Kick-off: toothed belt linear axis, 300 mm stroke

Our dealers keep losing small feeding and packaging jobs because our lightest axis is too big for them. Builders of these machines want a slim, rodless, belt-driven axis that pushes a light load running on the machine's own guide. Plan for 1,000 a year. Dealers order other strokes too, and decide which end and which side the motor goes on, so one set of parts should cover this.

Performance, mounted level:
- 300 mm usable stroke, 1.5 m/s, repeatability ±0.1 mm.
- 60 N feed force from 0.5 N m at the input, guide friction included.
- Payload 3 kg at 8 m/s², while the customer's bracket puts 120 N downward, 10 N m of pitch and 0.4 N m of roll on the driver.
- Ten double strokes a minute, one shift a day.
- A 3 kg load that runs into the end at 1 m/s must do no damage.

Size: at most 620 mm long, 90 mm wide with the motor connection, 70 mm high. The body itself stays within 45 mm, so that axes can lie side by side. Mass at most 1.7 kg without motor.

Surroundings: indoor halls with paper dust and carton scraps; IP40.

It must fit:
- motor flange with a 30 mm pilot and three M3 screws on a 36 mm circle; motor shaft 8 mm;
- our end feet: two M4 screws 29 mm apart, 4 mm above the underside, and 2.5 mm locating pegs;
- load brackets: two 5 mm cross holes 30 mm apart, and two M5 threads from above, 48 mm apart;
- size-8 proximity switches, dropped into a T-slot on either side.

Motor, switches and feet are sold separately. A dealer's fitter must be able to tension, grease and adjust the axis with ordinary hand tools.

We mill, turn and grind in-house, cut and bend sheet, and assemble. Regular suppliers cast, forge, sinter, extrude, mould plastics and rubber, cut gears, heat-treat and coat.

## Design

**What the 0.5 N m decides**

The feed force fixes the pulley. On a 2 mm pitch belt, 24 teeth feed 48 mm a turn, a pitch radius of 48 / (2π) = 7.64 mm, and 0.5 N m / 7.64 mm = 65 N. With 26 teeth I get 60.4 N, and four sealed bearings take more than the 0.4 N to spare. With 22 teeth the root would be 12 mm across, which leaves the flanges no shoulder beside the 12 mm journals. So it is 24 teeth, and 1.5 m/s means 1,875 rpm. The bearings have non-contact seals, to keep their drag within the 5 N to spare.

The belt is 12 mm wide with glass cords, in a heavy-duty grade that passes 80 N through its teeth. Twelve teeth are in mesh, at under 6 N each.

**Guiding a load that already has a guide**

A miniature ball rail on top is the obvious choice. But the load runs on the machine's own guide, and two stiff guides fight each other unless they are aligned very well. A 13 mm high rail and block would also bring the stack to 40 + 13 + 15.6 + 2.5 = 71 mm, over the limit.

I make the carrier a piston in the profile instead. Two split acetal rings of 17.75 mm run in an 18 mm bore. A 3.2 mm web rises through a 4.2 mm slot to the driver, and two acetal bars under the driver run on the profile's top. The bars take weight and roll. The rings' undersides are relieved by 0.3 mm, so they don't share the weight; they hold the carriage down against the bore's roof. As they bear nothing below, their slit is 12.4 mm wide, more than the belt's width, and they still close around their 13.4 mm seats by 1 mm.

- 120 N on two bars of 2.5 x 87.6 mm is 0.27 MPa.
- 0.4 N m of roll on a bar 7.5 mm off centre is 53 N.
- 10 N m of pitch, between a bar's end and the opposite ring about 86 mm away, is 117 N.

Stainless shims of 0 to 0.4 mm over the bars set the driver's lift to 0.05 to 0.2 mm, and later take up wear.

The belt's upper run lies in the bore, 3.9 mm below its axis. A 60 N push at the driver's top, 34 mm above the belt, adds 60 x 0.034 = 2 N m of pitch, or 24 N. The lower run returns through a hollow beneath.

**Closing the slot**

Bellows that fold to a fifth need 330 / 4 = 83 mm at each end, but only 59 mm lies between the driver and the axis's end at the stop, so the axis would grow by some 48 mm. A steel strip costs no length. It is 8 x 0.15 mm, laid in a recess 0.5 mm deep, and two magnet strips hold it down. Two deflectors lift it 3 mm through the carrier. Their curve has a radius of 48.75 mm, so the bending stress is 200,000 x 0.15 / (2 x 48.75) = 308 MPa, reversed at each pass. Hardened 420 strip has a tensile strength of some 1,600 MPa and a fatigue limit of about 40% of that, 640 MPa, so it stands this. Felt pads wipe the strip at both ends of the driver.

**Getting a pulley into a closed loop**

A split housing would make the pulley easy to place, but would also split the bearing seats. I keep the housing whole and bore both 28 mm seats in one pass. The pulley, with one 20 mm flange and its bearing on, goes in from the side through the slack loop; the other flange and bearing follow from the far side. A 22 mm seat would carry the belt's pull too, but would leave only 1 mm around the flange to work in.

Across the width there are 13 mm of pulley and, on each side, 2 mm of flange, 8 mm of bearing, a 0.2 mm shim and a 1.2 mm circlip: 35.8 mm, inside a 40 mm housing. Both sides are alike, and so are both ends, which gives the dealer his choice of motor position.

The input shaft is one piece with the drive pulley. A jaw coupling joins it to the 8 mm motor shaft inside a coupling housing, which centres in the bearing seat.

**Tension and the end stops**

The belt is open. Each end is held between a clamp and a jaw with seven grooves, and an M3 screw draws the clamp toward the carrier along a 3 mm pin, with 2 mm of take-up. The jaws are 2.7 mm thick, and their lower edges are bevelled by 0.4 mm to pass 0.5 mm clear of the bore; square jaws of 3 mm would touch it. A key reaches the screw through a plugged hole in the end face. I set 70 N, so that the 65 N pull never leaves the short strand slack. With the carriage at one buffer, the long strand is 346 mm and weighs 14.7 g/m, so it rings at √(70/0.0147) / (2 x 0.346) = 100 Hz, which a fitter can check with a phone.

From the end face to the driver's middle at the stop I count 31 mm to the pocket floor, 8 mm of buffer, 21 mm of clamp, 2 mm of take-up and 49 mm of half carrier: 111 mm. In 552 mm that leaves 330 mm of travel, so 15 mm beyond each end of the stroke for a limit switch and braking. Braking from 0.75 m/s in 15 mm takes 19 m/s². From higher speeds the carriage reaches the polyurethane buffer.

**Making a thousand**

The profile, both housing types, carrier and driver are 6063-T6 extrusions, sawn, milled and anodised. The long sections then serve every stroke. Die-cast pulley housings would need draft in the seats and the same boring afterwards. The profile is extruded with its slot closed; its bore is sized before the slot is cut, and its top is milled true to the bore. A solid bar of 39 x 40 x 462 mm would weigh 1.9 kg, so the section is hollow, with 1.7 mm walls.

Pulleys are turned from 303 stainless, with hobbed teeth and ground journals. Flanges are turned steel. Rings, bars, deflectors and driver end caps are moulded in acetal, the end covers in ABS, plugs and bearing covers in TPE. Bearings, belt, coupling, magnets, pins and screws are bought. The axis has no cable of its own; a magnet in the carrier works the switches in both side grooves.

**Assembly and service**

The belt goes through the bore and back through the hollow, and the carrier follows it in. The second clamp closes the loop while the carrier's end still stands out of the profile. Housings go over the loops, then pulleys, bearings, shims and circlips. After tensioning come the strip, the driver with its shims, the strip clamps and the covers, then the coupling housing and coupling, and last the plugs. For service, the strip is unclamped and grease goes in through the slot, and the shims come free once the driver is off and its bars are pulled out.

**Check against the brief**

- Stroke: met, 300 mm plus 15 mm at each end.
- Feed force: 0.5 N m gives 65.4 N at the belt, 5.4 N more than asked. At 1,875 rpm, with grease of 100 mm²/s, I estimate 2 x 10⁻⁷ x (100 x 1,875)^(2/3) x 20³ = 5 N mm of drag in each of the four bearings, and 1 N mm more from the belt's pull. That is 24 N mm, or 24 / 7.64 = 3 N at the belt, and leaves 2 N for bending the belt. The guide's estimated 10 N under 120 N leaves at most 52 N at the driver. I must still ask whether the 60 N is meant there; if so, it is missed and needs more torque or less drag. Cold grease drags more, and the drag is still to be measured. To be tested.
- Payload: 3.12 kg at 8 m/s² needs 25 N. I estimate up to 10 N of drag from the 120 N and 21 N from the pitch, 56 N in all, which leaves 9 N of the 65 N for the bearings, the wipers and the turning parts. To be tested.
- Speed: 1.5 m/s at 8 m/s² takes 141 mm to reach and as much to stop, so it fits the stroke. Running at it is to be tested.
- Repeatability and IP40: to be tested.
- Downward load and roll: 0.27 MPa if spread evenly, but with the 10 N m the bars' ends carry 175 N. The pressure there must be worked out, and bar wear at the stated duty is to be tested.
- Pitch: the weak spot. Where the web meets the yoke I estimate about 60 MPa from the 10 N m and 5 MPa more from pushing 3 kg at 8 m/s², reversed at every stroke, against a fatigue limit of 69 MPa. The root has a 1 mm radius. With so little to spare on an estimate, the stress must be worked out in detail before release, or the carrier made of 6061-T6. To be tested.
- Run-in at 1 m/s: 1.5 J squeezes the buffer about 3 mm with an estimated 1.1 kN. The load pushes at the driver's top, about 27 mm above the buffer's middle, so the blow also tips the carriage with up to 30 N m unless the load's own guide takes it. Going by the pitch figure, that is 180 MPa at the web's root, over the 170 MPa minimum yield of 6063-T6, so without that guide the carrier needs the stronger alloy. To be tested. A run-in at the full 1.5 m/s carries over twice the energy and isn't covered.
- Size: met; 552.4 mm long over the plugs, 80 mm wide, 59.5 mm high, body 40 mm.
- Mass: my design figure is 1.34 kg, but the pieces add up to about 1.5 kg. Either is under 1.7 kg.
- Interfaces: met as drawn: 30 mm bore, three M3 on 36 mm and 8 mm hub; M4 29 mm apart, 4 mm up, with 2.5 mm peg holes; cross holes 30 mm and M5 48 mm apart; a T-slot on either side.
- Other strokes: met; only profile, belt, cover strip and magnet strips change length.
- Hand tools: met for tension, grease and shims.

Three more points need attention. The housing has only 0.8 mm of wall under the circlip grooves, and the bearing seat just breaks through the lower edge of the floor behind the buffer; whether it bears the 1.1 kN must be worked out, or the pocket made shallower. The coupling housing hangs 2.5 mm below the profile, so the machine's plate must stop short of it, which the buyer has yet to accept. And the belt can be driven back, so anyone who mounts the axis upright needs a motor with a brake.

design.py (build123d, millimetres) builds the pieces and their assembly, and ends with product, the parts list, where each made piece names the folder of its shop programs. Its other words: bodies: what moves as one, the first standing still; joins: how the copies of a body hold; joints: a tree, each at 0 in the pose drawn; flexible: thin and springy; stops: copies that meet at the end of a range; couples: gears, screws, belts and cables; order: each copy with the way it comes from, and how far; show: about six seconds of the product at work; stands: false if it is held, hung or bolted down; mounted: what a wall, door or bench holds; bends: pressed aside as the other moves; carries: the load of its use; yearly: how many are made in a year; spec: the ratings, loads, sizes and flows of such a product; tools: tool points with their payload. Part 1 of 2:

FILE: design.py
"""Toothed belt linear axis, size 18, stroke 300, without guide and without motor.

x runs across the axis toward the coupling housing, y along the travel from the return end, z up from the profile's underside.
"""

import math

from build123d import *


# Whole axis
LENGTH, STROKE = 552, 300
DRIVER_Y = 295.5
DECK_Z = 39.5  # the cover strip lies at this height from end to end
BORE_D, BORE_Z = 18, 27  # carrier bore
PULLEY_Y, PULLEY_Z = 22.5, 15.5
CENTRES = LENGTH - 2 * PULLEY_Y

# Holes: pitch of each thread; depths of a tapped hole as (thread, drill)
PITCH = {2: 0.4, 3: 0.5, 4: 0.7, 5: 0.8}
CLEAR = {2: 2.4, 3: 3.4, 4: 4.5, 5: 5.5}
POINT = 140  # drill point
LEAD = 0.3  # chamfer at the mouth of a tapped or reamed hole
REAM_STOCK = 0.2
PRESS = 0.02  # a hole that grips an m6 pin is reamed this much under
RIB = 0.2  # height of the ring by which a soft plug or cover grips its bore

# Belt, 2 mm round tooth, and its pulleys
BELT_PITCH, BELT_W, TEETH = 2, 12, 24
BELT_BACK, BELT_LAND = 0.376, 0.254  # outside and inside the pitch line
BELT_TOOTH = [(0.216, 0.706), (0.481, 0.471), (0.68, 0)]  # half a tooth: along the belt, below the land
FEED = TEETH * BELT_PITCH  # a turn
PITCH_R = FEED / (2 * math.pi)
PULLEY_D, PULLEY_W = 14.76, 13
GROOVE_DEPTH, GROOVE_R, GROOVE_FLANK, TIP_R = 0.76, 0.52, 24, 0.15  # the belt's own round groove: its flanks lie along the tooth's, 0.02 clear
FLANGE_D, FLANGE_T, FLANGE_FLARE, FLANGE_HUB_D, FLANGE_L = 20, 1, 0.3, 15, 2
FLANGE_BORE = 12.05
JOURNAL_D, RELIEF_D, RELIEF_W = 12.01, 11.6, 1  # 12 k5, drawn with its mean grip in the bearing's bore
SHAFT_END, SHAFT_CHAMFER = 17.5, 1
CENTRE_D = 2.5  # centre holes, 60 degrees
INPUT_D, INPUT_END, INPUT_CHAMFER = 8, 33, 0.5  # 8 h7 for a clamping hub

# Bearing 6001 behind its cover, with shim DIN 988 and circlip DIN 472
BEARING_BORE, BEARING_D, BEARING_W = 12, 28, 8
BEARING_SEAT_D = 28.01  # 28 H7: the belt's pull stands still on the outer ring, which slides in by hand
BEARING_INNER_D, BEARING_OUTER_BORE, BEARING_SEAL_IN = 17.12, 22.88, 0.3
BALL_D, BALL_CIRCLE, BALL_PLAY = 4.76, 20, 0.02
BEARING_X = PULLEY_W / 2 + FLANGE_L
SHIM_BORE, SHIM_D, SHIM_T = 20, 27.9, 0.2  # chosen from 0.1 to 0.3 to leave the pulley 0.05 to 0.15 of end play between its circlips
CIRCLIP_X, CIRCLIP_T = BEARING_X + BEARING_W + SHIM_T, 1.2
CIRCLIP_GROOVE_D, CIRCLIP_GROOVE_W = 29.4, 1.3
CIRCLIP_LUG, CIRCLIP_B, CIRCLIP_HOLE, CIRCLIP_GAP = 4.8, 2.9, 2, 5.4
COVER_X = CIRCLIP_X + CIRCLIP_T
COVER_D, COVER_RIM_BORE, COVER_STEP_D, COVER_BORE = 28.1, 25.6, 19.4, 17.4
COVER_RIM_H, COVER_T, COVER_SINK, COVER_RIB_Z = 2, 0.9, 1.1, 0.6

# Pulley housing
HOUSING_W, HOUSING_L, HOUSING_H = 40, 45, 47
SHOULDER_Z, CHEEKS_W, CHANNEL_W = 37.5, 35.5, 23
HOUSING_R, EDGE_R, SEAT_CHAMFER = 1, 0.5, 0.3
TIE_X, TIE_Z, TIE_L = 14.5, 34, 50  # M5 screws into the profile
TIE_HEAD_D, TIE_HEAD_DEPTH = 9.5, 5.2
FOOT_Z, FOOT_TAP = 4, (6, 8.5)  # M4 for the foot mounting
KEY_HOLES, KEY_HOLE_D, KEY_HOLE_DEPTH = [(17.5, 27), (17.5, 10.5), (8, 2)], 2.5, 2  # they locate the foot mounting
DOWEL_D, DOWEL_L, DOWEL_HOLE = 4, 12, (6.5, 8)  # behind the foot threads
DOWEL_SLIP_D = 4.1  # the dowels are pressed into the housing and slip into the profile
SIDE_HOLES, SIDE_TAP = [(15.5, 13), (17.5, -7)], (7.5, 9.5)  # M3, from the pulley's axis
PLUG_Z, PLUG_SEAT_D, PLUG_SEAT_DEPTH, ACCESS_D = 33, 10.5, 3, 5
WINDOW_W, WINDOW_H, WINDOW_R, WINDOW_LEAD = 15, 20, 3.5, 0.5  # for both belt runs
WINDOW_DEPTH = 14  # the carrier's bore runs on this far too, and holds the buffer on its floor
SNAP_Z, SNAP_H, SNAP_DEPTH, SNAP_L, SNAP_R = 0.2, 1.5, 0.6, 8, 8  # for the cap's barbs

# Plug, buffer, strip clamp and cap
PLUG_D, PLUG_H, PLUG_WALL, PLUG_CHAMFER, PLUG_RIB_Z = 10.6, 3.2, 1.2, 0.4, 1
BUFFER_R, BUFFER_L, BUFFER_FLAT, BUFFER_CORNER, BUFFER_DRAFT = 8, 8, -0.4, 1, 1  # 95 Shore A, with 1 of room to bulge; 3 kg at 1 m/s squeezes it about 3, with 1.1 kN
BUFFER_KEY_D, BUFFER_PEG, BUFFER_PEG_D, BUFFER_PEG_HOLE = 4, (4.8, 4.3), 2.5, 4
BUFFER_PEG_FIT, BUFFER_PEG_LEAD = 0.3, 0.4  # the soft pegs alone hold the buffer above the belt, and are this much thicker than their holes
CAP_L, CAP_W, CAP_WALL, CAP_R, CAP_DRAFT = 25, 22.8, 1.3, 0.6, 1
CAP_H = HOUSING_H - DECK_Z
TAB_L, TAB_T, BARB, BARB_LAND, CAP_ROOT_R = 7, 1, 0.5, 0.2, 0.4
CATCH_H = SNAP_Z + SNAP_H + 0.05
BARB_Z = CATCH_H - BARB  # above this the barb slopes back at 45 degrees, so that the cap can be levered off
STRIP_W, STRIP_T, STRIP_END = 8, 0.15, 3
PLATE_W, PLATE_L, PLATE_T, PLATE_R = 19.4, 21.5, 2, 1.5
PLATE_HOLE_X, PLATE_TAP = 6, (7.5, 9.5)

# Profile
PROFILE_W, PROFILE_H, PROFILE_L = 39, 40, LENGTH - 2 * HOUSING_L
PROFILE_SHOULDER = [(19.5, 36.8), (18.8, 37.2), (18.8, 38.2), (17, 39.3)]
PROFILE_BEVEL, PROFILE_R = (1.5, 2), 0.3
RECESS_W, SLOT_W = 8.8, 4.2
HOLD_W, HOLD_T = 1.5, 1.5  # a magnet strip under each edge of the cover strip holds it down with about 100 times its weight
HOLD_X = (RECESS_W - HOLD_W) / 2
PORT_SLIT, PORT_TAP = 2, 13
SWITCH_Z, SWITCH_MOUTH, SWITCH_LIP, SWITCH_H, SWITCH_DEPTH = 17.7, 5.2, 1.5, 6.5, 5  # T-slot for size-8 proximity switches, which drop in through its mouth
PROFILE_WALL, BOSS_R, VOID_R = 1.7, 4, 1.2

# Carriage; heights from the bore's axis, lengths from the driver's middle
DECK_H, TOP_H = DECK_Z - BORE_Z, PROFILE_H - BORE_Z
BELT_H = PULLEY_Z + PITCH_R + BELT_BACK - BORE_Z  # the belt's back
BAR_T, BAR_SHIM_T = 1.2, 0.2  # the shim is chosen from 0 to 0.4, in steps of 0.05, so that the driver lifts 0.05 to 0.2 off the profile
FOOT_H = TOP_H + BAR_T + BAR_SHIM_T
DRIVER_L, DRIVER_H, DRIVER_FOOT_W, DRIVER_TOP_W, DRIVER_R = 102, 15.6, 17.4, 16.4, 0.6
CROSS_H = 24
PIN_D, PIN_L = 8, 16
LOAD_HOLE_Y, LOAD_HOLE_D = 15, 5
LOAD_THREAD_Y, LOAD_CLEAR_D = 24, 5.2  # M5
LOAD_TAP = (7.5, 8.7)  # blind, with a flat floor over the cover strip; a load's screw goes 9 below the driver's top at most
DRIVER_SCREW_Y, DRIVER_SCREW_X, DRIVER_SCREW_L = 34, 8.2, 12  # M4 countersunk
DRIVER_SLOT_W, POCKET_W, POCKET_L, POCKET_H, POCKET_R = 8.7, 12.4, 46, 19.1, 3.5
PEG_D, PEG_FIT, PEG_L, PEG_X, PEG_HOLE = 2, 0.1, 3, 6.5, (3.5, 4.5)  # once the driver is on, the profile keeps the pegs in their holes
BAR_PEG_Y, BAR_IN, BAR_OUT, BAR_EAR_R, BAR_SHIM_HOLE = 36, 6.3, 8.8, 1.9, 2.2
END_T, END_BASE_L, END_BASE_T, END_PEG_Y = 1.2, 7, 1.1, 3.5  # the base stays clear of the profile, so that the sliding bars carry
END_BRIDGE_W, END_BRIDGE_T, SHOE_L, SHOE_DROP = 8.4, 0.9, 2.2, 0.4
WIPER_W, WIPER_L, WIPER_T, WIPER_Y = 7.4, 3.4, 2, 2.3
WIPER_GRIP, WIPER_SQUEEZE = 0.4, 0.5  # the felt is this much wider and thicker than its room
BAR_L = DRIVER_L - 2 * END_BASE_L - 0.4

# Carrier
CARRIER_L, BODY_D, BODY_FLAT = 98, 15, 7.2
WEB_T, WEB_L = 3.2, 40
WEB_R = 1  # the web's root under the yoke, which carries the pitch moment; it begins above the slot's edges
YOKE_W, YOKE_H0, YOKE_H1 = 12, 13.6, 18.9
TUNNEL_W, TUNNEL_H, TUNNEL_MID, TUNNEL_R = 8.8, 3, 16.3, 1
TONGUE_W, TONGUE_L, TONGUE_H, TONGUE_CHAMFER = 8.6, 80, 28.4, 0.5
NOTCH_W, NOTCH_H = 8.06, 19.7
CORNER_R = 1.6
LIGHT_Y, LIGHT_L, LIGHT_H = 21.5, 21, 8
SEAT_D, SEAT_Y, SEAT_L, COLLAR_D, COLLAR_CHAMFER = 13.4, 37, 10, 14.2, 0.5
KNOB_D, KNOB_Y, KNOB_H, KNOB_NECK = 4, 17, 10.4, 2.5
MAGNET_D, MAGNET_L, MAGNET_H, MAGNET_PLAY = 8, 10, 1.5, 0.1  # poles along the travel: about 6 mT in both switch grooves
TENSION_H, TENSION_L, TENSION_TAP = 4, 20, (12, 14.5)
GUIDE_D, GUIDE_L, GUIDE_BORE, GUIDE_HOLE = 3, 16, 3.03, (11, 12.5)

# Wear ring and strip deflector
RING_D, RING_BORE, RING_SLIT, RING_DRAFT = 17.75, 13.42, 12.4, 0.6  # 0.15 to 0.4 of play in the bore, which is sized to 18 H9; the slit is wider than the belt and 1 narrower than the seat
RING_L = SEAT_L - 0.3
RING_RELIEF = 0.3  # its underside stands this much further off the bore, so that the sliding bars carry the weight
FIN_T, FIN_END, FIN_NOSE_H, FIN_RIM = 3.8, 40, 11, 2
LIFT, CREST_Y, RAMP_L = 3, 22, 24
RAMP_R = (RAMP_L**2 + LIFT**2) / (4 * LIFT)

# Belt clamp and its toothed jaw
CLAMP_D, CLAMP_L, LUG_L, CLAMP_HEAD_D = 16, 21, 9, 6
TAKE_UP = 2  # between clamp and carrier; tensioning the belt uses 0.9 of it at each end
CLAMP_Y = CARRIER_L / 2 + TAKE_UP
CLAMP_GUIDE_HOLE = (6, 7.2)
JAW_W, JAW_T, JAW_CHAMFER, JAW_LAND, JAW_GAP = 12.5, 2.7, 0.4, 6.5, 0.55  # the chamfered lower edges pass 0.48 clear of the bore
JAW_TEETH, JAW_GROOVE_D, JAW_GROOVE_DEPTH = 7, 1.5, 0.8
JAW_SCREW_X, JAW_SCREW_Y, JAW_SCREW_L, JAW_TAP = 3.5, 3.5, 8, (5.8, 7)
BELT_END_Y = CLAMP_Y + CLAMP_L - JAW_TEETH * BELT_PITCH
BELT_L = 2 * CENTRES + FEED - 2 * BELT_END_Y

# Coupling housing; from the pulley's axis and the housing's side
BELL_W, BELL_TOP, BELL_BOTTOM, BELL_CORNER_R, BELL_FOOT_R = 42, 23, -18, 28, 5
BELL_BLEND_R, BELL_L, RIM_D, RIM_L = 3, 37, 41, 3
BELL_BORE = 30  # H7, takes the 30 mm pilot of the flange for a 40 mm servo motor
BELL_FLOOR, BELL_HOLE_D, SPIGOT_D, SPIGOT_L = 1.5, 22, 27.9, 1.5
BELL_SCREW_L, BELL_SCREW_SEAT, BELL_HEAD_D, ACCESS_DEPTH = 35, 29, 6.2, 15
RIM_HOLE_R, RIM_HOLE_ANGLES, RIM_TAP = 18, (0, 90, 180), (5, 7)  # M3 for the motor flange

# Jaw coupling 25 x 34 with clamping hubs
COUPLING_X, COUPLING_D, COUPLING_L, HUB_L, CLAW_L, CLAW_BORE = 22, 25, 34, 11, 11, 12
HUB_SCREW_E, HUB_SCREW_SEAT, HUB_SCREW_L, HUB_SLIT = 9, 3.5, 10, 1
HUB_SCREW_X = [COUPLING_X + HUB_L / 2, COUPLING_X + COUPLING_L - HUB_L / 2]

BASE = -BELL_BOTTOM - PULLEY_Z  # the coupling housing reaches this far below the profile

# Travel between the buffers, which the belt clamps meet inside the pulley housings
REACH = HOUSING_L - WINDOW_DEPTH + BUFFER_L + CLAMP_Y + CLAMP_L
RESERVE = (LENGTH - STROKE) / 2 - REACH  # 15 beyond each end of the stroke, for a limit switch and for braking from 0.75 m/s
TRAVEL = [REACH - DRIVER_Y, LENGTH - REACH - DRIVER_Y]
TURNS = [at * 360 / FEED for at in TRAVEL]  # of the input shaft, in degrees

SIDES = (1, -1)
LOW = (Align.CENTER, Align.CENTER, Align.MIN)


def facing(point, normal):
    """A place on a face, with z pointing out of it."""
    return Plane(point, z_dir=normal).location


def both(points):
    """The points and their mirror images."""
    return [(s * u, v) for u, v in points for s in SIDES]


def symmetric(half):
    """An outline from its right half, given from the bottom up."""
    return [*half, *[(-u, v) for u, v in reversed(half)]]


def turned(outline):
    """A solid of revolution about z from its (radius, height) outline."""
    with BuildPart() as body:
        with BuildSketch(Plane.XZ):
            Polygon(*outline, align=None)
        revolve(axis=Axis.Z)
    return body.part


def drilled(*steps, lead=0):
    """The room of a blind hole below z = 0: (diameter, depth) steps, a chamfer at the mouth and the drill's point."""
    radius = steps[0][0] / 2
    outline, top = [(0, 0), *([(radius + lead, 0)] if lead else [])], lead
    for d, depth in steps:
        outline += [(d / 2, -top), (d / 2, -depth)]
        top = depth
    return turned([*outline, (0, -top - steps[-1][0] / 2 / math.tan(math.radians(POINT / 2)))])


def tapped(d, depths):
    return drilled((d, depths[0]), (d - PITCH[d], depths[1]), lead=LEAD)


def reamed(d, depths):
    return drilled((d, depths[0]), (d - REAM_STOCK, depths[1]), lead=LEAD)


def countersunk(d, depth):
    """Clearance hole and countersink for an ISO 10642 screw whose top is at z = 0."""
    head = 1.12 * d
    return turned([(0, 1), (head + 1, 1), (CLEAR[d] / 2, CLEAR[d] / 2 - head), (CLEAR[d] / 2, -depth), (0, -depth)])


def profile_section(stock=0):
    """The extruded section, its slot still closed: tube, screw ports, switch slots, and the hollow in which the belt returns. stock lies on the top and across the bore."""
    half, inside = PROFILE_W / 2, PROFILE_W / 2 - PROFILE_WALL
    with BuildSketch() as voids:
        with Locations((0, (PROFILE_WALL + TIE_Z) / 2)):
            Rectangle(2 * inside, TIE_Z - PROFILE_WALL)
        with Locations((0, BORE_Z)):
            Circle(BORE_D / 2 + PROFILE_WALL, mode=Mode.SUBTRACT)
        with Locations((0, TIE_Z)):
            Rectangle(PROFILE_W, 2 * BOSS_R, mode=Mode.SUBTRACT)
        with Locations(*both([(TIE_X + BOSS_R, FOOT_Z - BOSS_R)])):
            RectangleRounded(4 * BOSS_R, 4 * BOSS_R, BOSS_R, mode=Mode.SUBTRACT)
        with Locations(*both([(half, SWITCH_Z)])):
            RectangleRounded(2 * (SWITCH_DEPTH + PROFILE_WALL), SWITCH_H + 2 * PROFILE_WALL, PROFILE_WALL, mode=Mode.SUBTRACT)
        with Locations((0, SWITCH_Z + (SWITCH_H + PROFILE_WALL) / 2)):
            Rectangle(PROFILE_W, PROFILE_WALL, mode=Mode.SUBTRACT)  # ribs from the tube to the sides
        fillet([v for v in voids.vertices() if is_corner(voids.sketch, v)], VOID_R)
    with BuildSketch() as section:
        Polygon(*symmetric([(half - PROFILE_BEVEL[0], 0), (half, PROFILE_BEVEL[1]), *PROFILE_SHOULDER, (PROFILE_SHOULDER[-1][0], PROFILE_H + stock)]), align=None)
        with Locations((0, BORE_Z)):
            Circle((BORE_D - stock) / 2, mode=Mode.SUBTRACT)
        with Locations(*both([(TIE_X, TIE_Z)])):
            Circle((5 - PITCH[5]) / 2, mode=Mode.SUBTRACT)
        with Locations(*both([(half, TIE_Z)])):
            Rectangle(2 * (half - TIE_X), PORT_SLIT, mode=Mode.SUBTRACT)
        with Locations(*both([(half, SWITCH_Z)])):
            Rectangle(2 * SWITCH_DEPTH - 1, SWITCH_MOUTH, mode=Mode.SUBTRACT)
        with Locations(*both([(half - (SWITCH_LIP + SWITCH_DEPTH) / 2, SWITCH_Z)])):
            Rectangle(SWITCH_DEPTH - SWITCH_LIP, SWITCH_H, mode=Mode.SUBTRACT)
        fillet([v for v in section.vertices() if is_corner(section.sketch, v)], PROFILE_R)
        with Locations(*both([(TIE_X, FOOT_Z)])):
            Circle((DOWEL_D - 2 * REAM_STOCK) / 2, mode=Mode.SUBTRACT)
        add(voids.sketch, mode=Mode.SUBTRACT)
    return section.sketch


def is_corner(sketch, vertex):
    """True where two edges of a sketch meet at an angle."""
    ways = [e % t for e in sketch.edges() for t in (0, 1) if (e @ t - Vector(vertex)).length < 1e-5]
    return len(ways) == 2 and ways[0].cross(ways[1]).length > 0.05


def make_profile():
    with BuildPart() as profile:
        with BuildSketch(Plane.XZ):
            add(profile_section())
        extrude(amount=PROFILE_L / 2, both=True)
        for width, z in ((SLOT_W, BORE_Z), (RECESS_W, DECK_Z)):
            with Locations((0, 0, z)):
                Box(width, PROFILE_L, PROFILE_H, align=LOW, mode=Mode.SUBTRACT)
        with Locations(*[(s * HOLD_X, 0, DECK_Z - HOLD_T) for s in SIDES]):
            Box(HOLD_W, PROFILE_L, HOLD_T, align=LOW, mode=Mode.SUBTRACT)
        for end in SIDES:
            with Locations(*[facing((s * TIE_X, end * PROFILE_L / 2, TIE_Z), (0, end, 0)) for s in SIDES]):
                Cylinder(5 / 2, 2 * PORT_TAP, mode=Mode.SUBTRACT)
            with Locations(*[facing((s * TIE_X, end * PROFILE_L / 2, FOOT_Z), (0, end, 0)) for s in SIDES]):
                add(drilled((DOWEL_SLIP_D, DOWEL_HOLE[1]), lead=LEAD), mode=Mode.SUBTRACT)
    return profile.part


def housing_section():
    """The extruded bar with its two cheeks."""
    with BuildSketch() as section:
        Polygon(*symmetric([(HOUSING_W / 2, 0), (HOUSING_W / 2, SHOULDER_Z), (CHEEKS_W / 2, HOUSING_H), (CHANNEL_W / 2, HOUSING_H), (CHANNEL_W / 2, DECK_Z)]), align=None)
        fillet(section.vertices().group_by(Axis.Y)[0], HOUSING_R)
        fillet(section.vertices().group_by(Axis.Y)[-1], EDGE_R)
    return section.sketch


def make_pulley_housing():
    """The end face is y = 0. Both ends of the axis take the same housing, and the drive may come from either side."""
    end, inner, up = (0, -1, 0), (0, 1, 0), (0, 0, 1)
    with BuildPart() as housing:
        with BuildSketch(Plane.XZ):
            add(housing_section())
        extrude(amount=-HOUSING_L)
        # bearing seats, circlip grooves and the threads for the coupling housing
        for s in SIDES:
            with Locations(facing((0, PULLEY_Y, PULLEY_Z), (s, 0, 0))):
                seat, groove, face = BEARING_SEAT_D / 2, CIRCLIP_GROOVE_D / 2, HOUSING_W / 2
                add(turned([(0, 0), (seat, 0), (seat, COVER_X - CIRCLIP_GROOVE_W), (groove, COVER_X - CIRCLIP_GROOVE_W), (groove, COVER_X), (seat, COVER_X),
                            (seat, face - SEAT_CHAMFER), (seat + SEAT_CHAMFER, face), (0, face)]), mode=Mode.SUBTRACT)
            with Locations(*[facing((s * HOUSING_W / 2, PULLEY_Y + u, PULLEY_Z + v), (s, 0, 0)) for u, v in both(SIDE_HOLES)]):
                add(tapped(3, SIDE_TAP), mode=Mode.SUBTRACT)
        # end face
        with Locations(*[facing((s * TIE_X, 0, TIE_Z), end) for s in SIDES]):
            CounterBoreHole(CLEAR[5] / 2, TIE_HEAD_D / 2, TIE_HEAD_DEPTH, HOUSING_L)
        with Locations(facing((0, 0, PLUG_Z), end)):
            Hole(PLUG_SEAT_D / 2, PLUG_SEAT_DEPTH)
        with Locations(facing((0, 0, BORE_Z + TENSION_H), end)):
            Hole(ACCESS_D / 2, HOUSING_L)  # for the key to the tension screw
        with Locations(*[facing((s * TIE_X, 0, FOOT_Z), end) for s in SIDES]):
            add(tapped(4, FOOT_TAP), mode=Mode.SUBTRACT)
        with Locations(*[facing((x, 0, z), end) for x, z in both(KEY_HOLES)]):
            add(drilled((KEY_HOLE_D, KEY_HOLE_DEPTH)), mode=Mode.SUBTRACT)
        # face toward the profile
        with BuildSketch(Plane.XZ.offset(-HOUSING_L)):
            with Locations((0, PULLEY_Z)):
                RectangleRounded(WINDOW_W, WINDOW_H, WINDOW_R)
        extrude(amount=WINDOW_DEPTH, mode=Mode.SUBTRACT)
        with BuildSketch(Plane.XZ.offset(-HOUSING_L)):
            with Locations((0, PULLEY_Z)):
                RectangleRounded(WINDOW_W + 2 * WINDOW_LEAD, WINDOW_H + 2 * WINDOW_LEAD, WINDOW_R + WINDOW_LEAD)
        extrude(amount=WINDOW_LEAD, taper=45, mode=Mode.SUBTRACT)
        with Locations(facing((0, HOUSING_L, BORE_Z), inner)):
            CounterSinkHole(BORE_D / 2, BORE_D / 2 + WINDOW_LEAD, WINDOW_DEPTH, 90)
        with Locations(*[facing((x, HOUSING_L - WINDOW_DEPTH, BORE_Z + h), inner) for x, h in both([BUFFER_PEG])]):
            add(drilled((BUFFER_PEG_D, BUFFER_PEG_HOLE)), mode=Mode.SUBTRACT)
        with Locations(*[facing((s * TIE_X, HOUSING_L, FOOT_Z), inner) for s in SIDES]):
            add(reamed(DOWEL_D - PRESS, DOWEL_HOLE), mode=Mode.SUBTRACT)
        # channel: threads of the strip clamp, grooves for the cap
        with Locations(*[facing((s * PLATE_HOLE_X, CAP_L / 2, DECK_Z), up) for s in SIDES]):
            add(tapped(3, PLATE_TAP), mode=Mode.SUBTRACT)
        with BuildSketch(Plane.XY.offset(DECK_Z + SNAP_Z)):
            with Locations((0, CAP_L / 2)):
                RectangleRounded(CHANNEL_W + 2 * SNAP_DEPTH, SNAP_L + 2 * SNAP_R, SNAP_R)
        extrude(amount=SNAP_H, mode=Mode.SUBTRACT)
    return housing.part


def bell_section():
    """The extruded bar of the coupling housing."""
    with BuildSketch() as section:
        with Locations((0, (BELL_TOP + BELL_BOTTOM) / 2)):
            Rectangle(BELL_W, BELL_TOP - BELL_BOTTOM)
        fillet(section.vertices().group_by(Axis.Y)[0], BELL_FOOT_R)
        Circle(BELL_CORNER_R, mode=Mode.INTERSECT)
        fillet(section.vertices().filter_by_position(Axis.Y, 0, BELL_TOP), BELL_BLEND_R)
    return section.sketch


def bell_plugs():
    """The three holes to the coupling's clamping screws: a point on the outside, and the way out."""
    near, far = (x - HOUSING_W / 2 for x in HUB_SCREW_X)
    return [((HUB_SCREW_E, BELL_TOP, near), (0, 1, 0)), ((-HUB_SCREW_E, BELL_TOP, far), (0, 1, 0)), ((-BELL_W / 2, HUB_SCREW_E - 1, near), (-1, 0, 0))]


def make_coupling_housing():
    """z runs along the input shaft from the face that lies on the pulley housing; y is up."""
    top = BELL_L + RIM_L
    with BuildPart() as bell:
        extrude(bell_section(), amount=top)
        with BuildSketch(Plane.XY.offset(BELL_L)):
            Circle(2 * BELL_CORNER_R)
            Circle(RIM_D / 2, mode=Mode.SUBTRACT)
        extrude(amount=RIM_L, mode=Mode.SUBTRACT)
        add(turned([(0, 0), (SPIGOT_D / 2, 0), (SPIGOT_D / 2, SEAT_CHAMFER - SPIGOT_L), (SPIGOT_D / 2 - SEAT_CHAMFER, -SPIGOT_L), (0, -SPIGOT_L)]))
        add(turned([(0, -SPIGOT_L), (BELL_HOLE_D / 2, -SPIGOT_L), (BELL_HOLE_D / 2, BELL_FLOOR), (BELL_BORE / 2, BELL_FLOOR),
                    (BELL_BORE / 2, top - SEAT_CHAMFER), (BELL_BORE / 2 + SEAT_CHAMFER, top), (0, top)]), mode=Mode.SUBTRACT)
        with Locations(*[(u, v, top) for u, v in both(SIDE_HOLES)]):
            CounterBoreHole(CLEAR[3] / 2, BELL_HEAD_D / 2, top - BELL_SCREW_SEAT, top)
        with BuildSketch(Plane.XY.offset(BELL_SCREW_SEAT)):  # the lower heads' pockets open to the sides
            with Locations(*both([(SIDE_HOLES[1][0] + BELL_HEAD_D / 2, SIDE_HOLES[1][1])])):
                Rectangle(BELL_HEAD_D, BELL_HEAD_D)
        extrude(amount=top, mode=Mode.SUBTRACT)
        with Locations((0, 0, top)):
            for angle in RIM_HOLE_ANGLES:
                with PolarLocations(RIM_HOLE_R, 1, angle):
                    add(tapped(3, RIM_TAP), mode=Mode.SUBTRACT)
        with Locations(*[facing(point, way) for point, way in bell_plugs()]):
            CounterBoreHole(ACCESS_D / 2, PLUG_SEAT_D / 2, PLUG_SEAT_DEPTH, ACCESS_DEPTH)
    return bell.part


def pulley_section():
    """Round-bottomed grooves, with the tips between them rounded off."""
    root, flank = PULLEY_D / 2 - GROOVE_DEPTH, math.radians(GROOVE_FLANK)
    foot = (root + GROOVE_R * (1 - math.sin(flank)), GROOVE_R * math.cos(flank))
    mouth = (foot[0] + GROOVE_DEPTH * math.cos(flank), foot[1] + GROOVE_DEPTH * math.sin(flank))
    with BuildSketch() as groove:
        with BuildLine():
            Polyline((foot[0], -foot[1]), (mouth[0], -mouth[1]), mouth, foot)
            ThreePointArc(foot, (root, 0), (foot[0], -foot[1]))
        make_face()
    with BuildSketch() as section:
        Circle(PULLEY_D / 2)
        with PolarLocations(0, TEETH):
            add(groove.sketch, mode=Mode.SUBTRACT)
        fillet([v for v in section.vertices() if math.hypot(v.X, v.Y) > PULLEY_D / 2 - TIP_R], TIP_R)
    return section.sketch


def pulley(end_outline):
    """A toothed pulley on its shaft, along z; end_outline finishes the upper end from the journal inward."""
    r, face = JOURNAL_D / 2, PULLEY_W / 2
    journal = [(RELIEF_D / 2, face + RELIEF_W), (r, face + RELIEF_W), (r, SHAFT_END - SHAFT_CHAMFER), (r - SHAFT_CHAMFER, SHAFT_END)]
    with BuildPart() as shaft:
        add(turned([*[(u, -z) for u, z in reversed(journal + centre_hole(SHAFT_END))], *journal, *end_outline]))
        extrude(pulley_section(), amount=face, both=True)
    return shaft.part


def centre_hole(z):
    return [(CENTRE_D / 2, z), (0, z - CENTRE_D / 2 / math.tan(math.radians(30)))]


def make_return_pulley():
    return pulley(centre_hole(SHAFT_END))


def make_drive_pulley():
    r = INPUT_D / 2
    return pulley([(r + EDGE_R, SHAFT_END), (r, SHAFT_END + EDGE_R), (r, INPUT_END - INPUT_CHAMFER), (r - INPUT_CHAMFER, INPUT_END), *centre_hole(INPUT_END)])


def make_pulley_flange():
    """z = 0 lies on the pulley; the hub bears on the bearing's inner ring."""
    r = FLANGE_BORE / 2
    return turned([(r, 0), (PITCH_R, 0), (FLANGE_D / 2, FLANGE_FLARE), (FLANGE_D / 2, FLANGE_T), (FLANGE_HUB_D / 2 + EDGE_R, FLANGE_T),
                   (FLANGE_HUB_D / 2, FLANGE_T + EDGE_R), (FLANGE_HUB_D / 2, FLANGE_L), (r, FLANGE_L)])


def make_bearing_cover():
    """z = 0 lies on the circlip; the lip stands 0.3 clear of the bearing."""
    r, step, bore = COVER_D / 2, COVER_STEP_D / 2, COVER_BORE / 2
    return turned([(bore, -COVER_SINK), (step, -COVER_SINK), (step, 0), (r - LEAD, 0), (r + RIB, COVER_RIB_Z), (r, COVER_RIB_Z + LEAD), (r, COVER_RIM_H),
                   (COVER_RIM_BORE / 2, COVER_RIM_H), (COVER_RIM_BORE / 2, COVER_T), (bore + COVER_T, COVER_T), (bore, 0)])


def make_plug():
    r, crown = PLUG_D / 2, PLUG_H - PLUG_WALL
    return turned([(0, crown), (r - PLUG_WALL, crown), (r - PLUG_WALL, 0), (r - PLUG_CHAMFER, 0), (r + RIB, PLUG_RIB_Z), (r, PLUG_RIB_Z + LEAD), (r, PLUG_H), (0, PLUG_H)])


def make_buffer():
    """A pad about the bore's axis, cut off above the belt. z = 0 lies on the pocket's floor, into which its two pegs are pressed."""
    with BuildPart() as buffer:
        with BuildSketch() as outline:
            Circle(BUFFER_R)
            with Locations((0, BUFFER_FLAT)):
                Rectangle(3 * BUFFER_R, 2 * BUFFER_R, align=(Align.CENTER, Align.MAX), mode=Mode.SUBTRACT)
            fillet(outline.vertices().group_by(Axis.Y)[0], BUFFER_CORNER)
            with Locations((0, TENSION_H)):
                Circle(BUFFER_KEY_D / 2, mode=Mode.SUBTRACT)
        extrude(amount=BUFFER_L, taper=BUFFER_DRAFT)
        with Locations(*[facing((x, h, 0), (0, 0, -1)) for x, h in both([BUFFER_PEG])]):
            add(peg(BUFFER_PEG_D, BUFFER_PEG_FIT, BUFFER_PEG_LEAD))
    return buffer.part


def make_strip_clamp():
    with BuildPart() as plate:
        with BuildSketch():
            RectangleRounded(PLATE_W, PLATE_L, PLATE_R)
            with GridLocations(2 * PLATE_HOLE_X, 0, 2, 1):
                Circle(CLEAR[3] / 2, mode=Mode.SUBTRACT)
        extrude(amount=PLATE_T)
    return plate.part


def cap_blank():
    """The cap before it is cored out: a drafted block with its two barbs."""
    lean = math.tan(math.radians(CAP_DRAFT)) * (CAP_H - CATCH_H)
    with BuildPart() as blank:
        with BuildSketch():
            Rectangle(CAP_W, CAP_L)
        extrude(amount=CATCH_H)
        with BuildSketch(Plane.XY.offset(CATCH_H)):
            Rectangle(CAP_W, CAP_L)
        with BuildSketch(Plane.XY.offset(CAP_H)):
            Rectangle(CAP_W - 2 * lean, CAP_L - 2 * lean)
        loft()
        fillet(blank.edges().group_by(Axis.Z)[-1].filter_by(Axis.X), CAP_R)
        with BuildSketch(Plane.XZ):
            Polygon(*symmetric([(CAP_W / 2, SNAP_Z), (CAP_W / 2 + BARB, BARB_Z - BARB_LAND), (CAP_W / 2 + BARB, BARB_Z), (CAP_W / 2, CATCH_H)]), align=None)
        extrude(amount=TAB_L / 2, both=True)
    return blank.part


def make_cap():
    """A roof with two end walls; a tab on each side snaps into the housing's cheek."""
    depth = CAP_H - CAP_WALL
    lean = math.tan(math.radians(CAP_DRAFT)) * depth
    with BuildPart() as cap:
        add(cap_blank())
        with BuildSketch():
            Rectangle(CAP_W - 2 * TAB_T, CAP_L - 2 * CAP_WALL)
        extrude(amount=depth, taper=CAP_DRAFT, mode=Mode.SUBTRACT)
        with BuildSketch(Plane.YZ):
            for s in SIDES:
                near, far = s * TAB_L / 2, s * (CAP_L / 2 - CAP_WALL)
                Polygon(*[(near, 0), (far, 0), (far - s * lean, depth), (near + s * lean, depth)][::s], align=None)
        extrude(amount=CAP_W, both=True, mode=Mode.SUBTRACT)
        ceiling = cap.edges().filter_by_position(Axis.Z, depth - 0.01, depth + 0.01)
        fillet([e for e in ceiling if e.length > CAP_W / 2 or abs(e.center().X) < CAP_W / 2 - TAB_T / 4], CAP_ROOT_R)
        with Locations((0, CAP_L / 2, 0)):
            Box(RECESS_W, 4 * CAP_WALL, 2 * (PROFILE_H - DECK_Z), mode=Mode.SUBTRACT)  # the strip leaves here
    return cap.part


def make_cover_strip():
    """Flat spring strip, as the deflectors lift it through the carrier. The origin lies under the driver's middle."""
    with BuildPart() as strip:
        with BuildSketch(Plane.YZ):
            with BuildLine():
                turn = 2 * math.atan(LIFT / RAMP_L)
                for s, end in ((1, LENGTH - STRIP_END - DRIVER_Y), (-1, STRIP_END - DRIVER_Y)):
                    for h in (0, STRIP_T):
                        crest, foot = (s * CREST_Y, LIFT + h), (s * (CREST_Y + RAMP_L), h)
                        middle = (s * (CREST_Y + RAMP_L / 2 + h * math.sin(turn)), LIFT / 2 + h * math.cos(turn))
                        RadiusArc(crest, middle, s * (RAMP_R + h))
                        RadiusArc(middle, foot, -s * (RAMP_R - h))
                        Line(foot, (end, h))
                    Line((end, 0), (end, STRIP_T))
                for h in (0, STRIP_T):
                    Line((-CREST_Y, LIFT + h), (CREST_Y, LIFT + h))
            make_face()
        extrude(amount=STRIP_W / 2, both=True)
    return strip.part


def carrier_section(tongue_w=TONGUE_W):
    """The extruded section: round body, web, the yoke through which the strip runs, and the tongue for the driver."""
    with BuildSketch() as section:
        Circle(BODY_D / 2)
        with Locations((0, -BODY_FLAT)):
            Rectangle(BODY_D, BODY_D, align=(Align.CENTER, Align.MAX), mode=Mode.SUBTRACT)
        Polygon(*symmetric([(WEB_T / 2, 0), (WEB_T / 2, YOKE_H0), (YOKE_W / 2, YOKE_H0), (YOKE_W / 2, YOKE_H1), (tongue_w / 2, YOKE_H1), (tongue_w / 2, TONGUE_H)]), align=None)
        fillet([v for v in section.vertices() if abs(v.X) < YOKE_W / 4 and 0 < v.Y < KNOB_H or abs(v.X) > YOKE_W / 2 - 0.1 and v.Y > BODY_D / 2], EDGE_R)
        fillet([v for v in section.vertices() if abs(v.X) < YOKE_W / 4 and v.Y > KNOB_H], WEB_R)
        with Locations((0, TUNNEL_MID)):
            RectangleRounded(TUNNEL_W, TUNNEL_H, TUNNEL_R, mode=Mode.SUBTRACT)
    return section.sketch


def knob_outline(tight=0):
    """The round end by which a deflector hangs in the web."""
    with BuildSketch() as knob:
        with Locations((KNOB_Y, KNOB_H)):
            Circle((KNOB_D + tight) / 2)
            Rectangle(WEB_L / 2 - KNOB_Y + 1, KNOB_NECK - 2 * tight, align=(Align.MIN, Align.CENTER))
    return knob.sketch


def make_carrier():
    half = CARRIER_L / 2
    with BuildPart() as carrier:
        with BuildSketch(Plane.XZ):
            add(carrier_section())
        extrude(amount=half, both=True)
        chamfer(carrier.edges().filter_by(Axis.Y).group_by(Axis.Z)[-1], TONGUE_CHAMFER)
        # from the side: the gaps in which the strip rises, the deflectors' sockets, the pin's notch and the windows
        with BuildSketch(Plane.YZ):
            with Locations((WEB_L / 2, BODY_FLAT)):
                RectangleRounded(half, YOKE_H1 - BODY_FLAT, CORNER_R, align=(Align.MIN, Align.MIN))
            with Locations((TONGUE_L / 2, TUNNEL_MID)):
                Rectangle(half, TONGUE_H, align=(Align.MIN, Align.MIN))
            add(knob_outline())
            with Locations((LIGHT_Y, 0)):
                SlotOverall(LIGHT_L, LIGHT_H)
            mirror(about=Plane.YZ)
            with Locations((0, NOTCH_H)):
                Rectangle(NOTCH_W, TONGUE_H, align=(Align.CENTER, Align.MIN))
            with Locations(*both([(LOAD_HOLE_Y, CROSS_H)])):
                Circle(LOAD_CLEAR_D / 2)
            with Locations(*both([(DRIVER_SCREW_Y, CROSS_H)])):
                Circle(4 / 2)
        extrude(amount=BODY_D, both=True, mode=Mode.SUBTRACT)
        with Locations(*[(0, s * LOAD_THREAD_Y, TONGUE_H) for s in SIDES]):
            CounterSinkHole(5 / 2, 5 / 2 + LEAD, LOAD_TAP[0], 90)
            Hole((5 - PITCH[5]) / 2, LOAD_TAP[1])
        # ends: seat and collar for the wear ring, tension thread and guide hole for the belt clamp
        for s in SIDES:
            with Locations(facing((0, 0, 0), (0, s, 0))):
                collar, seat, out = COLLAR_D / 2, SEAT_D / 2, BORE_D / 2
                add(turned([(seat, SEAT_Y), (out, SEAT_Y), (out, half), (collar - COLLAR_CHAMFER, half), (collar, half - COLLAR_CHAMFER), (collar, SEAT_Y + SEAT_L), (seat, SEAT_Y + SEAT_L)]), mode=Mode.SUBTRACT)
            with Locations(facing((0, s * half, TENSION_H), (0, s, 0))):
                add(tapped(3, TENSION_TAP), mode=Mode.SUBTRACT)
            with Locations(facing((0, s * half, 0), (0, s, 0))):
                add(reamed(GUIDE_BORE, GUIDE_HOLE), mode=Mode.SUBTRACT)
        # a round-bottomed cradle for the magnet, open to the right
        cradle = MAGNET_D + MAGNET_PLAY
        middle = Plane.YZ.shift_origin((0, 0, MAGNET_H))
        with BuildSketch(middle):
            SlotCenterToCenter(MAGNET_L, cradle)
        extrude(amount=BODY_D, mode=Mode.SUBTRACT)
        with BuildSketch(middle):
            SlotCenterToCenter(MAGNET_L, cradle)
            Rectangle(3 * MAGNET_L, cradle, align=(Align.CENTER, Align.MAX), mode=Mode.SUBTRACT)
        revolve(axis=Axis(middle.origin, (0, 1, 0)), revolution_arc=-180, mode=Mode.SUBTRACT)
    return carrier.part


def make_wear_ring():
    """A split band, crowned by its draft, along z from the carrier's shoulder. y is up: it bears on the bore's roof and sides."""
    r, bore, crown = RING_D / 2, RING_BORE / 2, math.tan(math.radians(RING_DRAFT)) * RING_L / 2
    outside = [(r - crown - LEAD, 0), (r - crown, LEAD), (r, RING_L / 2), (r - crown, RING_L - LEAD), (r - crown - LEAD, RING_L)]
    with BuildPart() as ring:
        add(turned([(bore + crown + LEAD, 0), *outside, (bore + crown, RING_L), (bore, RING_L / 2), (bore + crown, LEAD)]))
        with Locations((0, RING_RELIEF)):
            add(turned([(0, 0), *outside, (0, RING_L)]), mode=Mode.INTERSECT)
        with BuildSketch(Plane.XZ):
            Polygon(*symmetric([(RING_SLIT / 2 + crown, 0), (RING_SLIT / 2, RING_L / 2), (RING_SLIT / 2 + crown, RING_L)]), align=None)
        extrude(amount=RING_D, mode=Mode.SUBTRACT)
        with BuildSketch(Plane.XZ):
            Rectangle(SLOT_W, FIN_END - SEAT_Y, align=(Align.CENTER, Align.MIN))  # the deflector's nose keys it here
        extrude(amount=-RING_D, mode=Mode.SUBTRACT)
    return ring.part


def make_strip_deflector():
    """A fin that runs in the slot and lifts the strip. x runs along the travel, y is up."""
    root, floor, crest = WEB_L / 2 + 0.05, BODY_FLAT + 0.05, DECK_H + LIFT
    nose = FIN_END - 0.2
    with BuildPart() as fin:
        with BuildSketch():
            with BuildLine():
                Polyline((CREST_Y + RAMP_L / 2, crest - LIFT / 2), (nose, FIN_NOSE_H), (nose, floor), (root + CORNER_R, floor), (root, floor + CORNER_R), (root, crest), (CREST_Y, crest))
                RadiusArc((CREST_Y, crest), (CREST_Y + RAMP_L / 2, crest - LIFT / 2), RAMP_R)
            make_face()
            add(knob_outline(tight=PEG_FIT))
            with Locations((CREST_Y + RAMP_L / 4, FIN_NOSE_H)):
                SlotOverall(RAMP_L / 2 - FIN_RIM, FIN_RIM + 1, mode=Mode.SUBTRACT)
        extrude(amount=FIN_T / 2, both=True)
    return fin.part


def make_belt_clamp():
    """y runs outward from the face toward the carrier; the belt's back lies on the flat.

    The outer end meets the buffer. A hard blow slides the clamp on its pin until it lies on the carrier's end; the belt then draws it back onto its screw.
    """
    back = (0, -1, 0)
    with BuildPart() as clamp:
        with BuildSketch(Plane.XZ):
            Circle(CLAMP_D / 2)
        extrude(amount=-CLAMP_L)
        chamfer(clamp.edges().sort_by(Axis.Y)[-1], LEAD)
        with Locations((0, 0, BELT_H)):
            Box(CLAMP_D, CLAMP_L, CLAMP_D, align=(Align.CENTER, Align.MIN, Align.MAX), mode=Mode.SUBTRACT)
        with Locations(facing((0, CLAMP_L, TENSION_H), (0, 1, 0))):
            CounterBoreHole(CLEAR[3] / 2, CLAMP_HEAD_D / 2, CLAMP_L - LUG_L, CLAMP_L)
        with Locations(facing((0, 0, 0), back)):
            add(reamed(GUIDE_D - PRESS, CLAMP_GUIDE_HOLE), mode=Mode.SUBTRACT)
        with Locations(*[facing((s * JAW_SCREW_X, JAW_SCREW_Y, BELT_H), (0, 0, -1)) for s in SIDES]):
            add(tapped(2, JAW_TAP), mode=Mode.SUBTRACT)
    return clamp.part


def jaw_grooves():
    return [CLAMP_L - (k + 0.5) * BELT_PITCH for k in range(JAW_TEETH)]


def make_clamp_jaw():
    """The land at z = 0 is screwed to the belt clamp; the grooves take seven teeth of the belt."""
    centre = -JAW_GAP - JAW_GROOVE_DEPTH + JAW_GROOVE_D / 2
    with BuildPart() as jaw:
        Box(JAW_W, CLAMP_L, JAW_T, align=(Align.CENTER, Align.MIN, Align.MAX))
        chamfer(jaw.edges().filter_by(Axis.Y).group_by(Axis.Z)[0], JAW_CHAMFER)
        with BuildSketch(Plane.YZ):
            with Locations((JAW_LAND, -JAW_GAP)):
                Rectangle(CLAMP_L, JAW_T, align=(Align.MIN, Align.MIN))
            with Locations(*[(y, centre + JAW_GAP / 2) for y in jaw_grooves()]):
                SlotCenterToCenter(JAW_GAP, JAW_GROOVE_D, rotation=90)
        extrude(amount=JAW_W, both=True, mode=Mode.SUBTRACT)
        with Locations(*[facing((s * JAW_SCREW_X, JAW_SCREW_Y, -JAW_T), (0, 0, -1)) for s in SIDES]):
            add(countersunk(2, JAW_T), mode=Mode.SUBTRACT)
    return jaw.part


def driver_section(slot_w=DRIVER_SLOT_W):
    """The driver's extruded channel, from its foot."""
    with BuildSketch() as section:
        Polygon(*symmetric([(DRIVER_FOOT_W / 2, 0), (DRIVER_TOP_W / 2, DRIVER_H)]), align=None)
        fillet(section.vertices().group_by(Axis.Y)[-1], DRIVER_R)
        if slot_w:
            Rectangle(slot_w, TONGUE_H - FOOT_H, align=(Align.CENTER, Align.MIN), mode=Mode.SUBTRACT)
    return section.sketch


def peg_places():
    return [(s * PEG_X, e * y) for y in (BAR_PEG_Y, DRIVER_L / 2 - END_PEG_Y) for s in SIDES for e in SIDES]


def make_driver():
    cross = CROSS_H - FOOT_H
    with BuildPart() as driver:
        with BuildSketch(Plane.XZ):
            add(driver_section())
        extrude(amount=DRIVER_L / 2, both=True)
        with BuildSketch():
            RectangleRounded(POCKET_W, POCKET_L, POCKET_R)
        extrude(amount=POCKET_H - FOOT_H, mode=Mode.SUBTRACT)
        with BuildSketch(Plane.YZ):
            with Locations((0, cross)):
                Circle((PIN_D - PRESS) / 2)
                with GridLocations(2 * LOAD_HOLE_Y, 0, 2, 1):
                    Circle(LOAD_HOLE_D / 2)
        extrude(amount=DRIVER_FOOT_W, both=True, mode=Mode.SUBTRACT)
        with Locations(facing((DRIVER_SCREW_X, 0, cross), (1, 0, 0))):
            add(turned([(0, 1), (PIN_D / 2 + LEAD + 1, 1), (PIN_D / 2 - 1, -LEAD - 1), (0, -LEAD - 1)]), mode=Mode.SUBTRACT)  # lead-in for the pin
        with Locations(*[facing((DRIVER_SCREW_X, s * DRIVER_SCREW_Y, cross), (1, 0, 0)) for s in SIDES]):
            add(countersunk(4, DRIVER_SCREW_X), mode=Mode.SUBTRACT)
        with Locations(*[(0, s * LOAD_THREAD_Y, DRIVER_H) for s in SIDES]):
            Hole(LOAD_CLEAR_D / 2, DRIVER_H / 2)
        with Locations(*[facing((x, y, 0), (0, 0, -1)) for x, y in peg_places()]):
            add(reamed(PEG_D, PEG_HOLE), mode=Mode.SUBTRACT)
    return driver.part


def peg(hole=PEG_D, tight=PEG_FIT, lead=LEAD):
    r = (hole + tight) / 2
    return turned([(0, 0), (r, 0), (r, PEG_L - lead), (r - lead, PEG_L), (0, PEG_L)])


def wiper_pocket():
    with BuildPart() as pocket:
        with Locations((0, -WIPER_Y, DECK_H + STRIP_T - FOOT_H)):
            Box(WIPER_W - WIPER_GRIP, WIPER_L - WIPER_GRIP, WIPER_T - WIPER_SQUEEZE, align=LOW)
    return pocket.part


def make_driver_end_cap():
    """The plate closes the driver's end at y = 0; the base lies under its foot, z = 0, and lays the strip down again."""
    lean = math.tan(math.radians(CAP_DRAFT / 2)) * DRIVER_H
    shoe, sole = -END_BASE_L, -END_BASE_T
    with BuildPart() as cap:
        with BuildSketch(Plane.XZ):
            add(driver_section(slot_w=0))
        extrude(amount=-END_T)
        with BuildSketch(Plane.YZ):
            Polygon((0, 0), (lean, DRIVER_H), (0, DRIVER_H), align=None)
            Polygon((END_T, 0), (END_T, DRIVER_H), (END_T - lean, DRIVER_H), align=None)
        extrude(amount=DRIVER_FOOT_W, both=True, mode=Mode.SUBTRACT)
        with Locations((0, END_T, 0)):
            Box(2 * BAR_OUT, END_BASE_L + END_T, END_BASE_T, align=(Align.CENTER, Align.MAX, Align.MAX))
        with Locations((0, -END_BASE_L, 0)):
            Box(END_BRIDGE_W, END_BASE_L + END_T / 2, END_BRIDGE_T, align=(Align.CENTER, Align.MIN, Align.MIN))
        with BuildSketch(Plane.YZ):
            Polygon((shoe, sole), (shoe + SHOE_L / 3, sole - SHOE_DROP), (shoe + 2 * SHOE_L / 3, sole - SHOE_DROP), (shoe + SHOE_L, sole), align=None)
        extrude(amount=(WIPER_W - WIPER_GRIP) / 2, both=True)
        add(wiper_pocket(), mode=Mode.SUBTRACT)
        with Locations(*both([(PEG_X, -END_PEG_Y)])):
            add(peg())
    return cap.part


def bar_outline():
    """A narrow bar with an ear at each peg."""
    with BuildSketch() as outline:
        with Locations(((BAR_IN + BAR_OUT) / 2, 0)):
            RectangleRounded(BAR_OUT - BAR_IN, BAR_L, EDGE_R)
        with Locations(*[(PEG_X, s * BAR_PEG_Y) for s in SIDES]):
            Circle(BAR_EAR_R)
    return outline.sketch


def make_sliding_bar():
    """It lies under its shim, z = 0, and runs on the profile's top."""
    with BuildPart() as bar:
        extrude(bar_outline(), amount=-BAR_T)
        with Locations(*[(PEG_X, s * BAR_PEG_Y) for s in SIDES]):
            add(peg())
    return bar.part


def make_bar_shim():
    """Between sliding bar and driver: it sets the carriage's play, and a thicker one takes up wear."""
    with BuildPart() as shim:
        with BuildSketch():
            add(bar_outline())
            with Locations(*[(PEG_X, s * BAR_PEG_Y) for s in SIDES]):
                Circle(BAR_SHIM_HOLE / 2, mode=Mode.SUBTRACT)
        extrude(amount=BAR_SHIM_T)
    return shim.part


def make_magnet_strip():
    with BuildPart() as strip:
        Box(HOLD_W, PROFILE_L, HOLD_T, align=LOW)
    return strip.part


def make_strip_wiper():
    with BuildPart() as wiper:
        Box(WIPER_W, WIPER_L, WIPER_T, align=LOW)
    return wiper.part


def belt_point(s, h):
    """The point that lies s along the loop from the top of the return pulley, and h outside the pitch line."""
    lap, s = divmod(s, CENTRES + FEED / 2)
    turn, r = max(s - CENTRES, 0) / PITCH_R, PITCH_R + h
    u, v = min(s, CENTRES) + r * math.sin(turn), r * math.cos(turn)
    return (CENTRES - u, -v) if lap % 2 else (u, v)


def make_toothed_belt():
    """An open length round both pulleys, with its ends at the carriage. x runs from the return pulley to the drive pulley."""
    half = [(u, -BELT_LAND - depth) for u, depth in BELT_TOOTH]
    tooth = [(-u, h) for u, h in reversed(half)] + half
    start = DRIVER_Y - PULLEY_Y + BELT_END_Y
    end = start + BELT_L
    inside = [belt_point(start + (k + 0.5) * BELT_PITCH + u, h) for k in range(round(BELT_L / BELT_PITCH)) for u, h in tooth]
    r = PITCH_R + BELT_BACK
    with BuildLine() as back:
        Polyline(inside[0], belt_point(start, -BELT_LAND), belt_point(start, BELT_BACK), (CENTRES, r))
        ThreePointArc((CENTRES, r), (CENTRES + r, 0), (CENTRES, -r))
        Line((CENTRES, -r), (0, -r))
        ThreePointArc((0, -r), (-r, 0), (0, r))
        Polyline((0, r), belt_point(end, BELT_BACK), belt_point(end, -BELT_LAND), inside[-1])
    side = Face(Wire([*back.edges(), *Wire.make_polygon(inside, close=False).edges()]))
    with BuildPart() as belt:
        extrude(Pos(0, 0, -BELT_W / 2) * side, amount=BELT_W, dir=(0, 0, 1), clean=False)
    return belt.part

def ball_track(play=0):
    with BuildPart() as track:
        with Locations((0, 0, BEARING_W / 2)):
            Torus(BALL_CIRCLE / 2, BALL_D / 2 + play)
    return track.part


def make_bearing_inner():
    """The inner ring with its balls."""
    with BuildPart() as ring:
        Cylinder(BEARING_INNER_D / 2, BEARING_W, align=LOW)
        Hole(BEARING_BORE / 2)
        add(ball_track())
    return ring.part


def make_bearing_outer():
    """The outer ring with its raceway and its two seals."""
    lip, land, far = BEARING_INNER_D / 2 + 0.05, BEARING_OUTER_BORE / 2, BEARING_W - BEARING_SEAL_IN
    with BuildPart() as ring:
        add(turned([(land, 0), (BEARING_D / 2, 0), (BEARING_D / 2, BEARING_W), (land, BEARING_W), (land, far), (lip, far), (lip, BEARING_SEAL_IN), (land, BEARING_SEAL_IN)]))
        add(ball_track(BALL_PLAY), mode=Mode.SUBTRACT)
    return ring.part


def make_shim():
    with BuildPart() as shim:
        Cylinder(SHIM_D / 2, SHIM_T, align=LOW)
        Hole(SHIM_BORE / 2)
    return shim.part


def make_circlip():
    outer = CIRCLIP_GROOVE_D / 2
    reach, across = outer - CIRCLIP_LUG + CIRCLIP_HOLE, CIRCLIP_GAP / 2 + CIRCLIP_HOLE
    turn = math.asin(across / reach)
    with BuildPart() as ring:
        with BuildSketch() as flat:
            Circle(outer + CIRCLIP_B)
            with Locations((0, -0.2 * CIRCLIP_B)):
                Circle(outer - 0.8 * CIRCLIP_B, mode=Mode.SUBTRACT)  # it thins toward its lugs
            with Locations(Rot(0, 0, math.degrees(turn)) * Pos(-CIRCLIP_GAP / 4, -outer)):
                Rectangle(2 * CIRCLIP_HOLE + CIRCLIP_GAP / 2, 2 * CIRCLIP_LUG)
            mirror(about=Plane.YZ)
            Circle(outer, mode=Mode.INTERSECT)
            Rectangle(CIRCLIP_GAP, 2 * outer, align=(Align.CENTER, Align.MAX), mode=Mode.SUBTRACT)
            fillet(flat.vertices(), 0.2 * CIRCLIP_B)
            with Locations(*both([(across, -reach * math.cos(turn))])):
                Circle(CIRCLIP_HOLE / 2, mode=Mode.SUBTRACT)
        extrude(amount=CIRCLIP_T)
    return ring.part


def make_coupling_hub():
    """A slit clamping hub with two claws, along z from its outer face."""
    with BuildPart() as hub:
        Cylinder(COUPLING_D / 2, HUB_L, align=LOW)
        Hole(INPUT_D / 2)
        Box(COUPLING_D, HUB_SLIT, HUB_L, align=(Align.MIN, Align.CENTER, Align.MIN), mode=Mode.SUBTRACT)
        with Locations(facing((HUB_SCREW_E, COUPLING_D / 2, HUB_L / 2), (0, 1, 0))):
            CounterBoreHole(CLEAR[3] / 2, BELL_HEAD_D / 2, COUPLING_D / 2 - HUB_SCREW_SEAT, COUPLING_D / 2)
            Hole(3 / 2, COUPLING_D)
        with BuildSketch(Plane.XY.offset(HUB_L)):
            add(claws(45))
        extrude(amount=CLAW_L)
    return hub.part


def claws(angle, count=2):
    """Ring sectors of 45 degrees, evenly spaced from the angle."""
    with BuildSketch() as sectors:
        with PolarLocations(0, count, angle):
            side = COUPLING_D * math.tan(math.pi / 8)
            Polygon((0, 0), (COUPLING_D, -side), (COUPLING_D, side), align=None)
        Circle(CLAW_BORE / 2, mode=Mode.SUBTRACT)
        Circle(COUPLING_D / 2, mode=Mode.INTERSECT)
    return sectors.sketch


def make_coupling_spider():
    with BuildPart() as spider:
        with BuildSketch():
            Circle(COUPLING_D / 2)
            add(claws(45, 4), mode=Mode.SUBTRACT)
            Circle(INPUT_D / 2, mode=Mode.SUBTRACT)
        extrude(amount=COUPLING_L / 2 - HUB_L, both=True)
    return spider.part


def screw(head, d, length, key, top, socket):
    """A screw from the outline of its head, with a hexagon socket."""
    tip = 0.12 * d
    with BuildPart() as body:
        add(turned([(0, -length), (d / 2 - tip, -length), (d / 2, tip - length), *head, (0, top)]))
        with BuildSketch(Plane.XY.offset(top)):
            RegularPolygon(key / 2, 6, major_radius=False)
        extrude(amount=-socket, mode=Mode.SUBTRACT)
    return body.part


def make_cap_screw(d, length):
    """ISO 4762."""
    head, key = {3: (5.5, 2.5), 5: (8.5, 4)}[d]
    return screw([(d / 2, 0), (head / 2, 0), (head / 2, 0.9 * d), (head / 2 - 0.08 * d, d)], d, length, key, d, 0.55 * d)


def make_countersunk_screw(d, length):
    """ISO 10642."""
    return screw([(d / 2, -0.62 * d), (1.12 * d, 0)], d, length, {2: 1.3, 4: 2.5}[d], 0, 0.44 * d)


def make_button_screw():
    """ISO 7380 M3 x 8."""
    return screw([(1.5, 0), (2.85, 0), (2.85, 0.25), (2.6, 0.66), (2, 1.25), (1.2, 1.65)], 3, 8, 2, 1.65, 1)


def make_pin(d, length, bevel=None):
    """A dowel pin, or a rod magnet."""
    bevel = bevel or d / 10
    return turned([(0, 0), (d / 2 - bevel, 0), (d / 2, bevel), (d / 2, length - bevel), (d / 2 - bevel, length), (0, length)])


if __name__ == "__main__":
    ALONG_X = Plane.YZ.location  # a piece's z points across the axis, its y up
    ALONG_Y = Plane((0, 0, 0), x_dir=(-1, 0, 0), z_dir=(0, 1, 0)).location  # a piece's z points along the travel, its y up
    HALF_TURN = Rot(0, 0, 180)
    base = Pos(0, 0, BASE)
    ends = [base, base * Pos(0, LENGTH, 0) * HALF_TURN]
    axles = [base * Pos(0, y, PULLEY_Z) for y in (PULLEY_Y, LENGTH - PULLEY_Y)]
    seats = [axle * turn * ALONG_X for axle in axles for turn in (Location(), HALF_TURN)]
    bell = axles[1] * ALONG_X * Pos(0, 0, HOUSING_W / 2)
    middle = axles[1] * Pos(COUPLING_X + COUPLING_L / 2, 0, 0)
    hubs = [middle * turn * ALONG_X * Pos(0, 0, -COUPLING_L / 2) for turn in (Location(), HALF_TURN)]
    carriage = base * Pos(0, DRIVER_Y, BORE_Z)
    halves = [carriage * HALF_TURN, carriage]
    clamps = [half * Pos(0, CLAMP_Y, 0) for half in halves]

    housing, flange, cover, plug = make_pulley_housing(), make_pulley_flange(), make_bearing_cover(), make_plug()
    buffer, plate, cap, ring, deflector = make_buffer(), make_strip_clamp(), make_cap(), make_wear_ring(), make_strip_deflector()
    clamp, jaw, end_cap, bar, wiper = make_belt_clamp(), make_clamp_jaw(), make_driver_end_cap(), make_sliding_bar(), make_strip_wiper()
    inner, outer, shim, circlip, hub = make_bearing_inner(), make_bearing_outer(), make_shim(), make_circlip(), make_coupling_hub()
    tie_screw, bell_screw, plate_screw = make_cap_screw(5, TIE_L), make_cap_screw(3, BELL_SCREW_L), make_button_screw()
    tension_screw, hub_screw = make_cap_screw(3, TENSION_L), make_cap_screw(3, HUB_SCREW_L)
    jaw_screw, driver_screw = make_countersunk_screw(2, JAW_SCREW_L), make_countersunk_screw(4, DRIVER_SCREW_L)
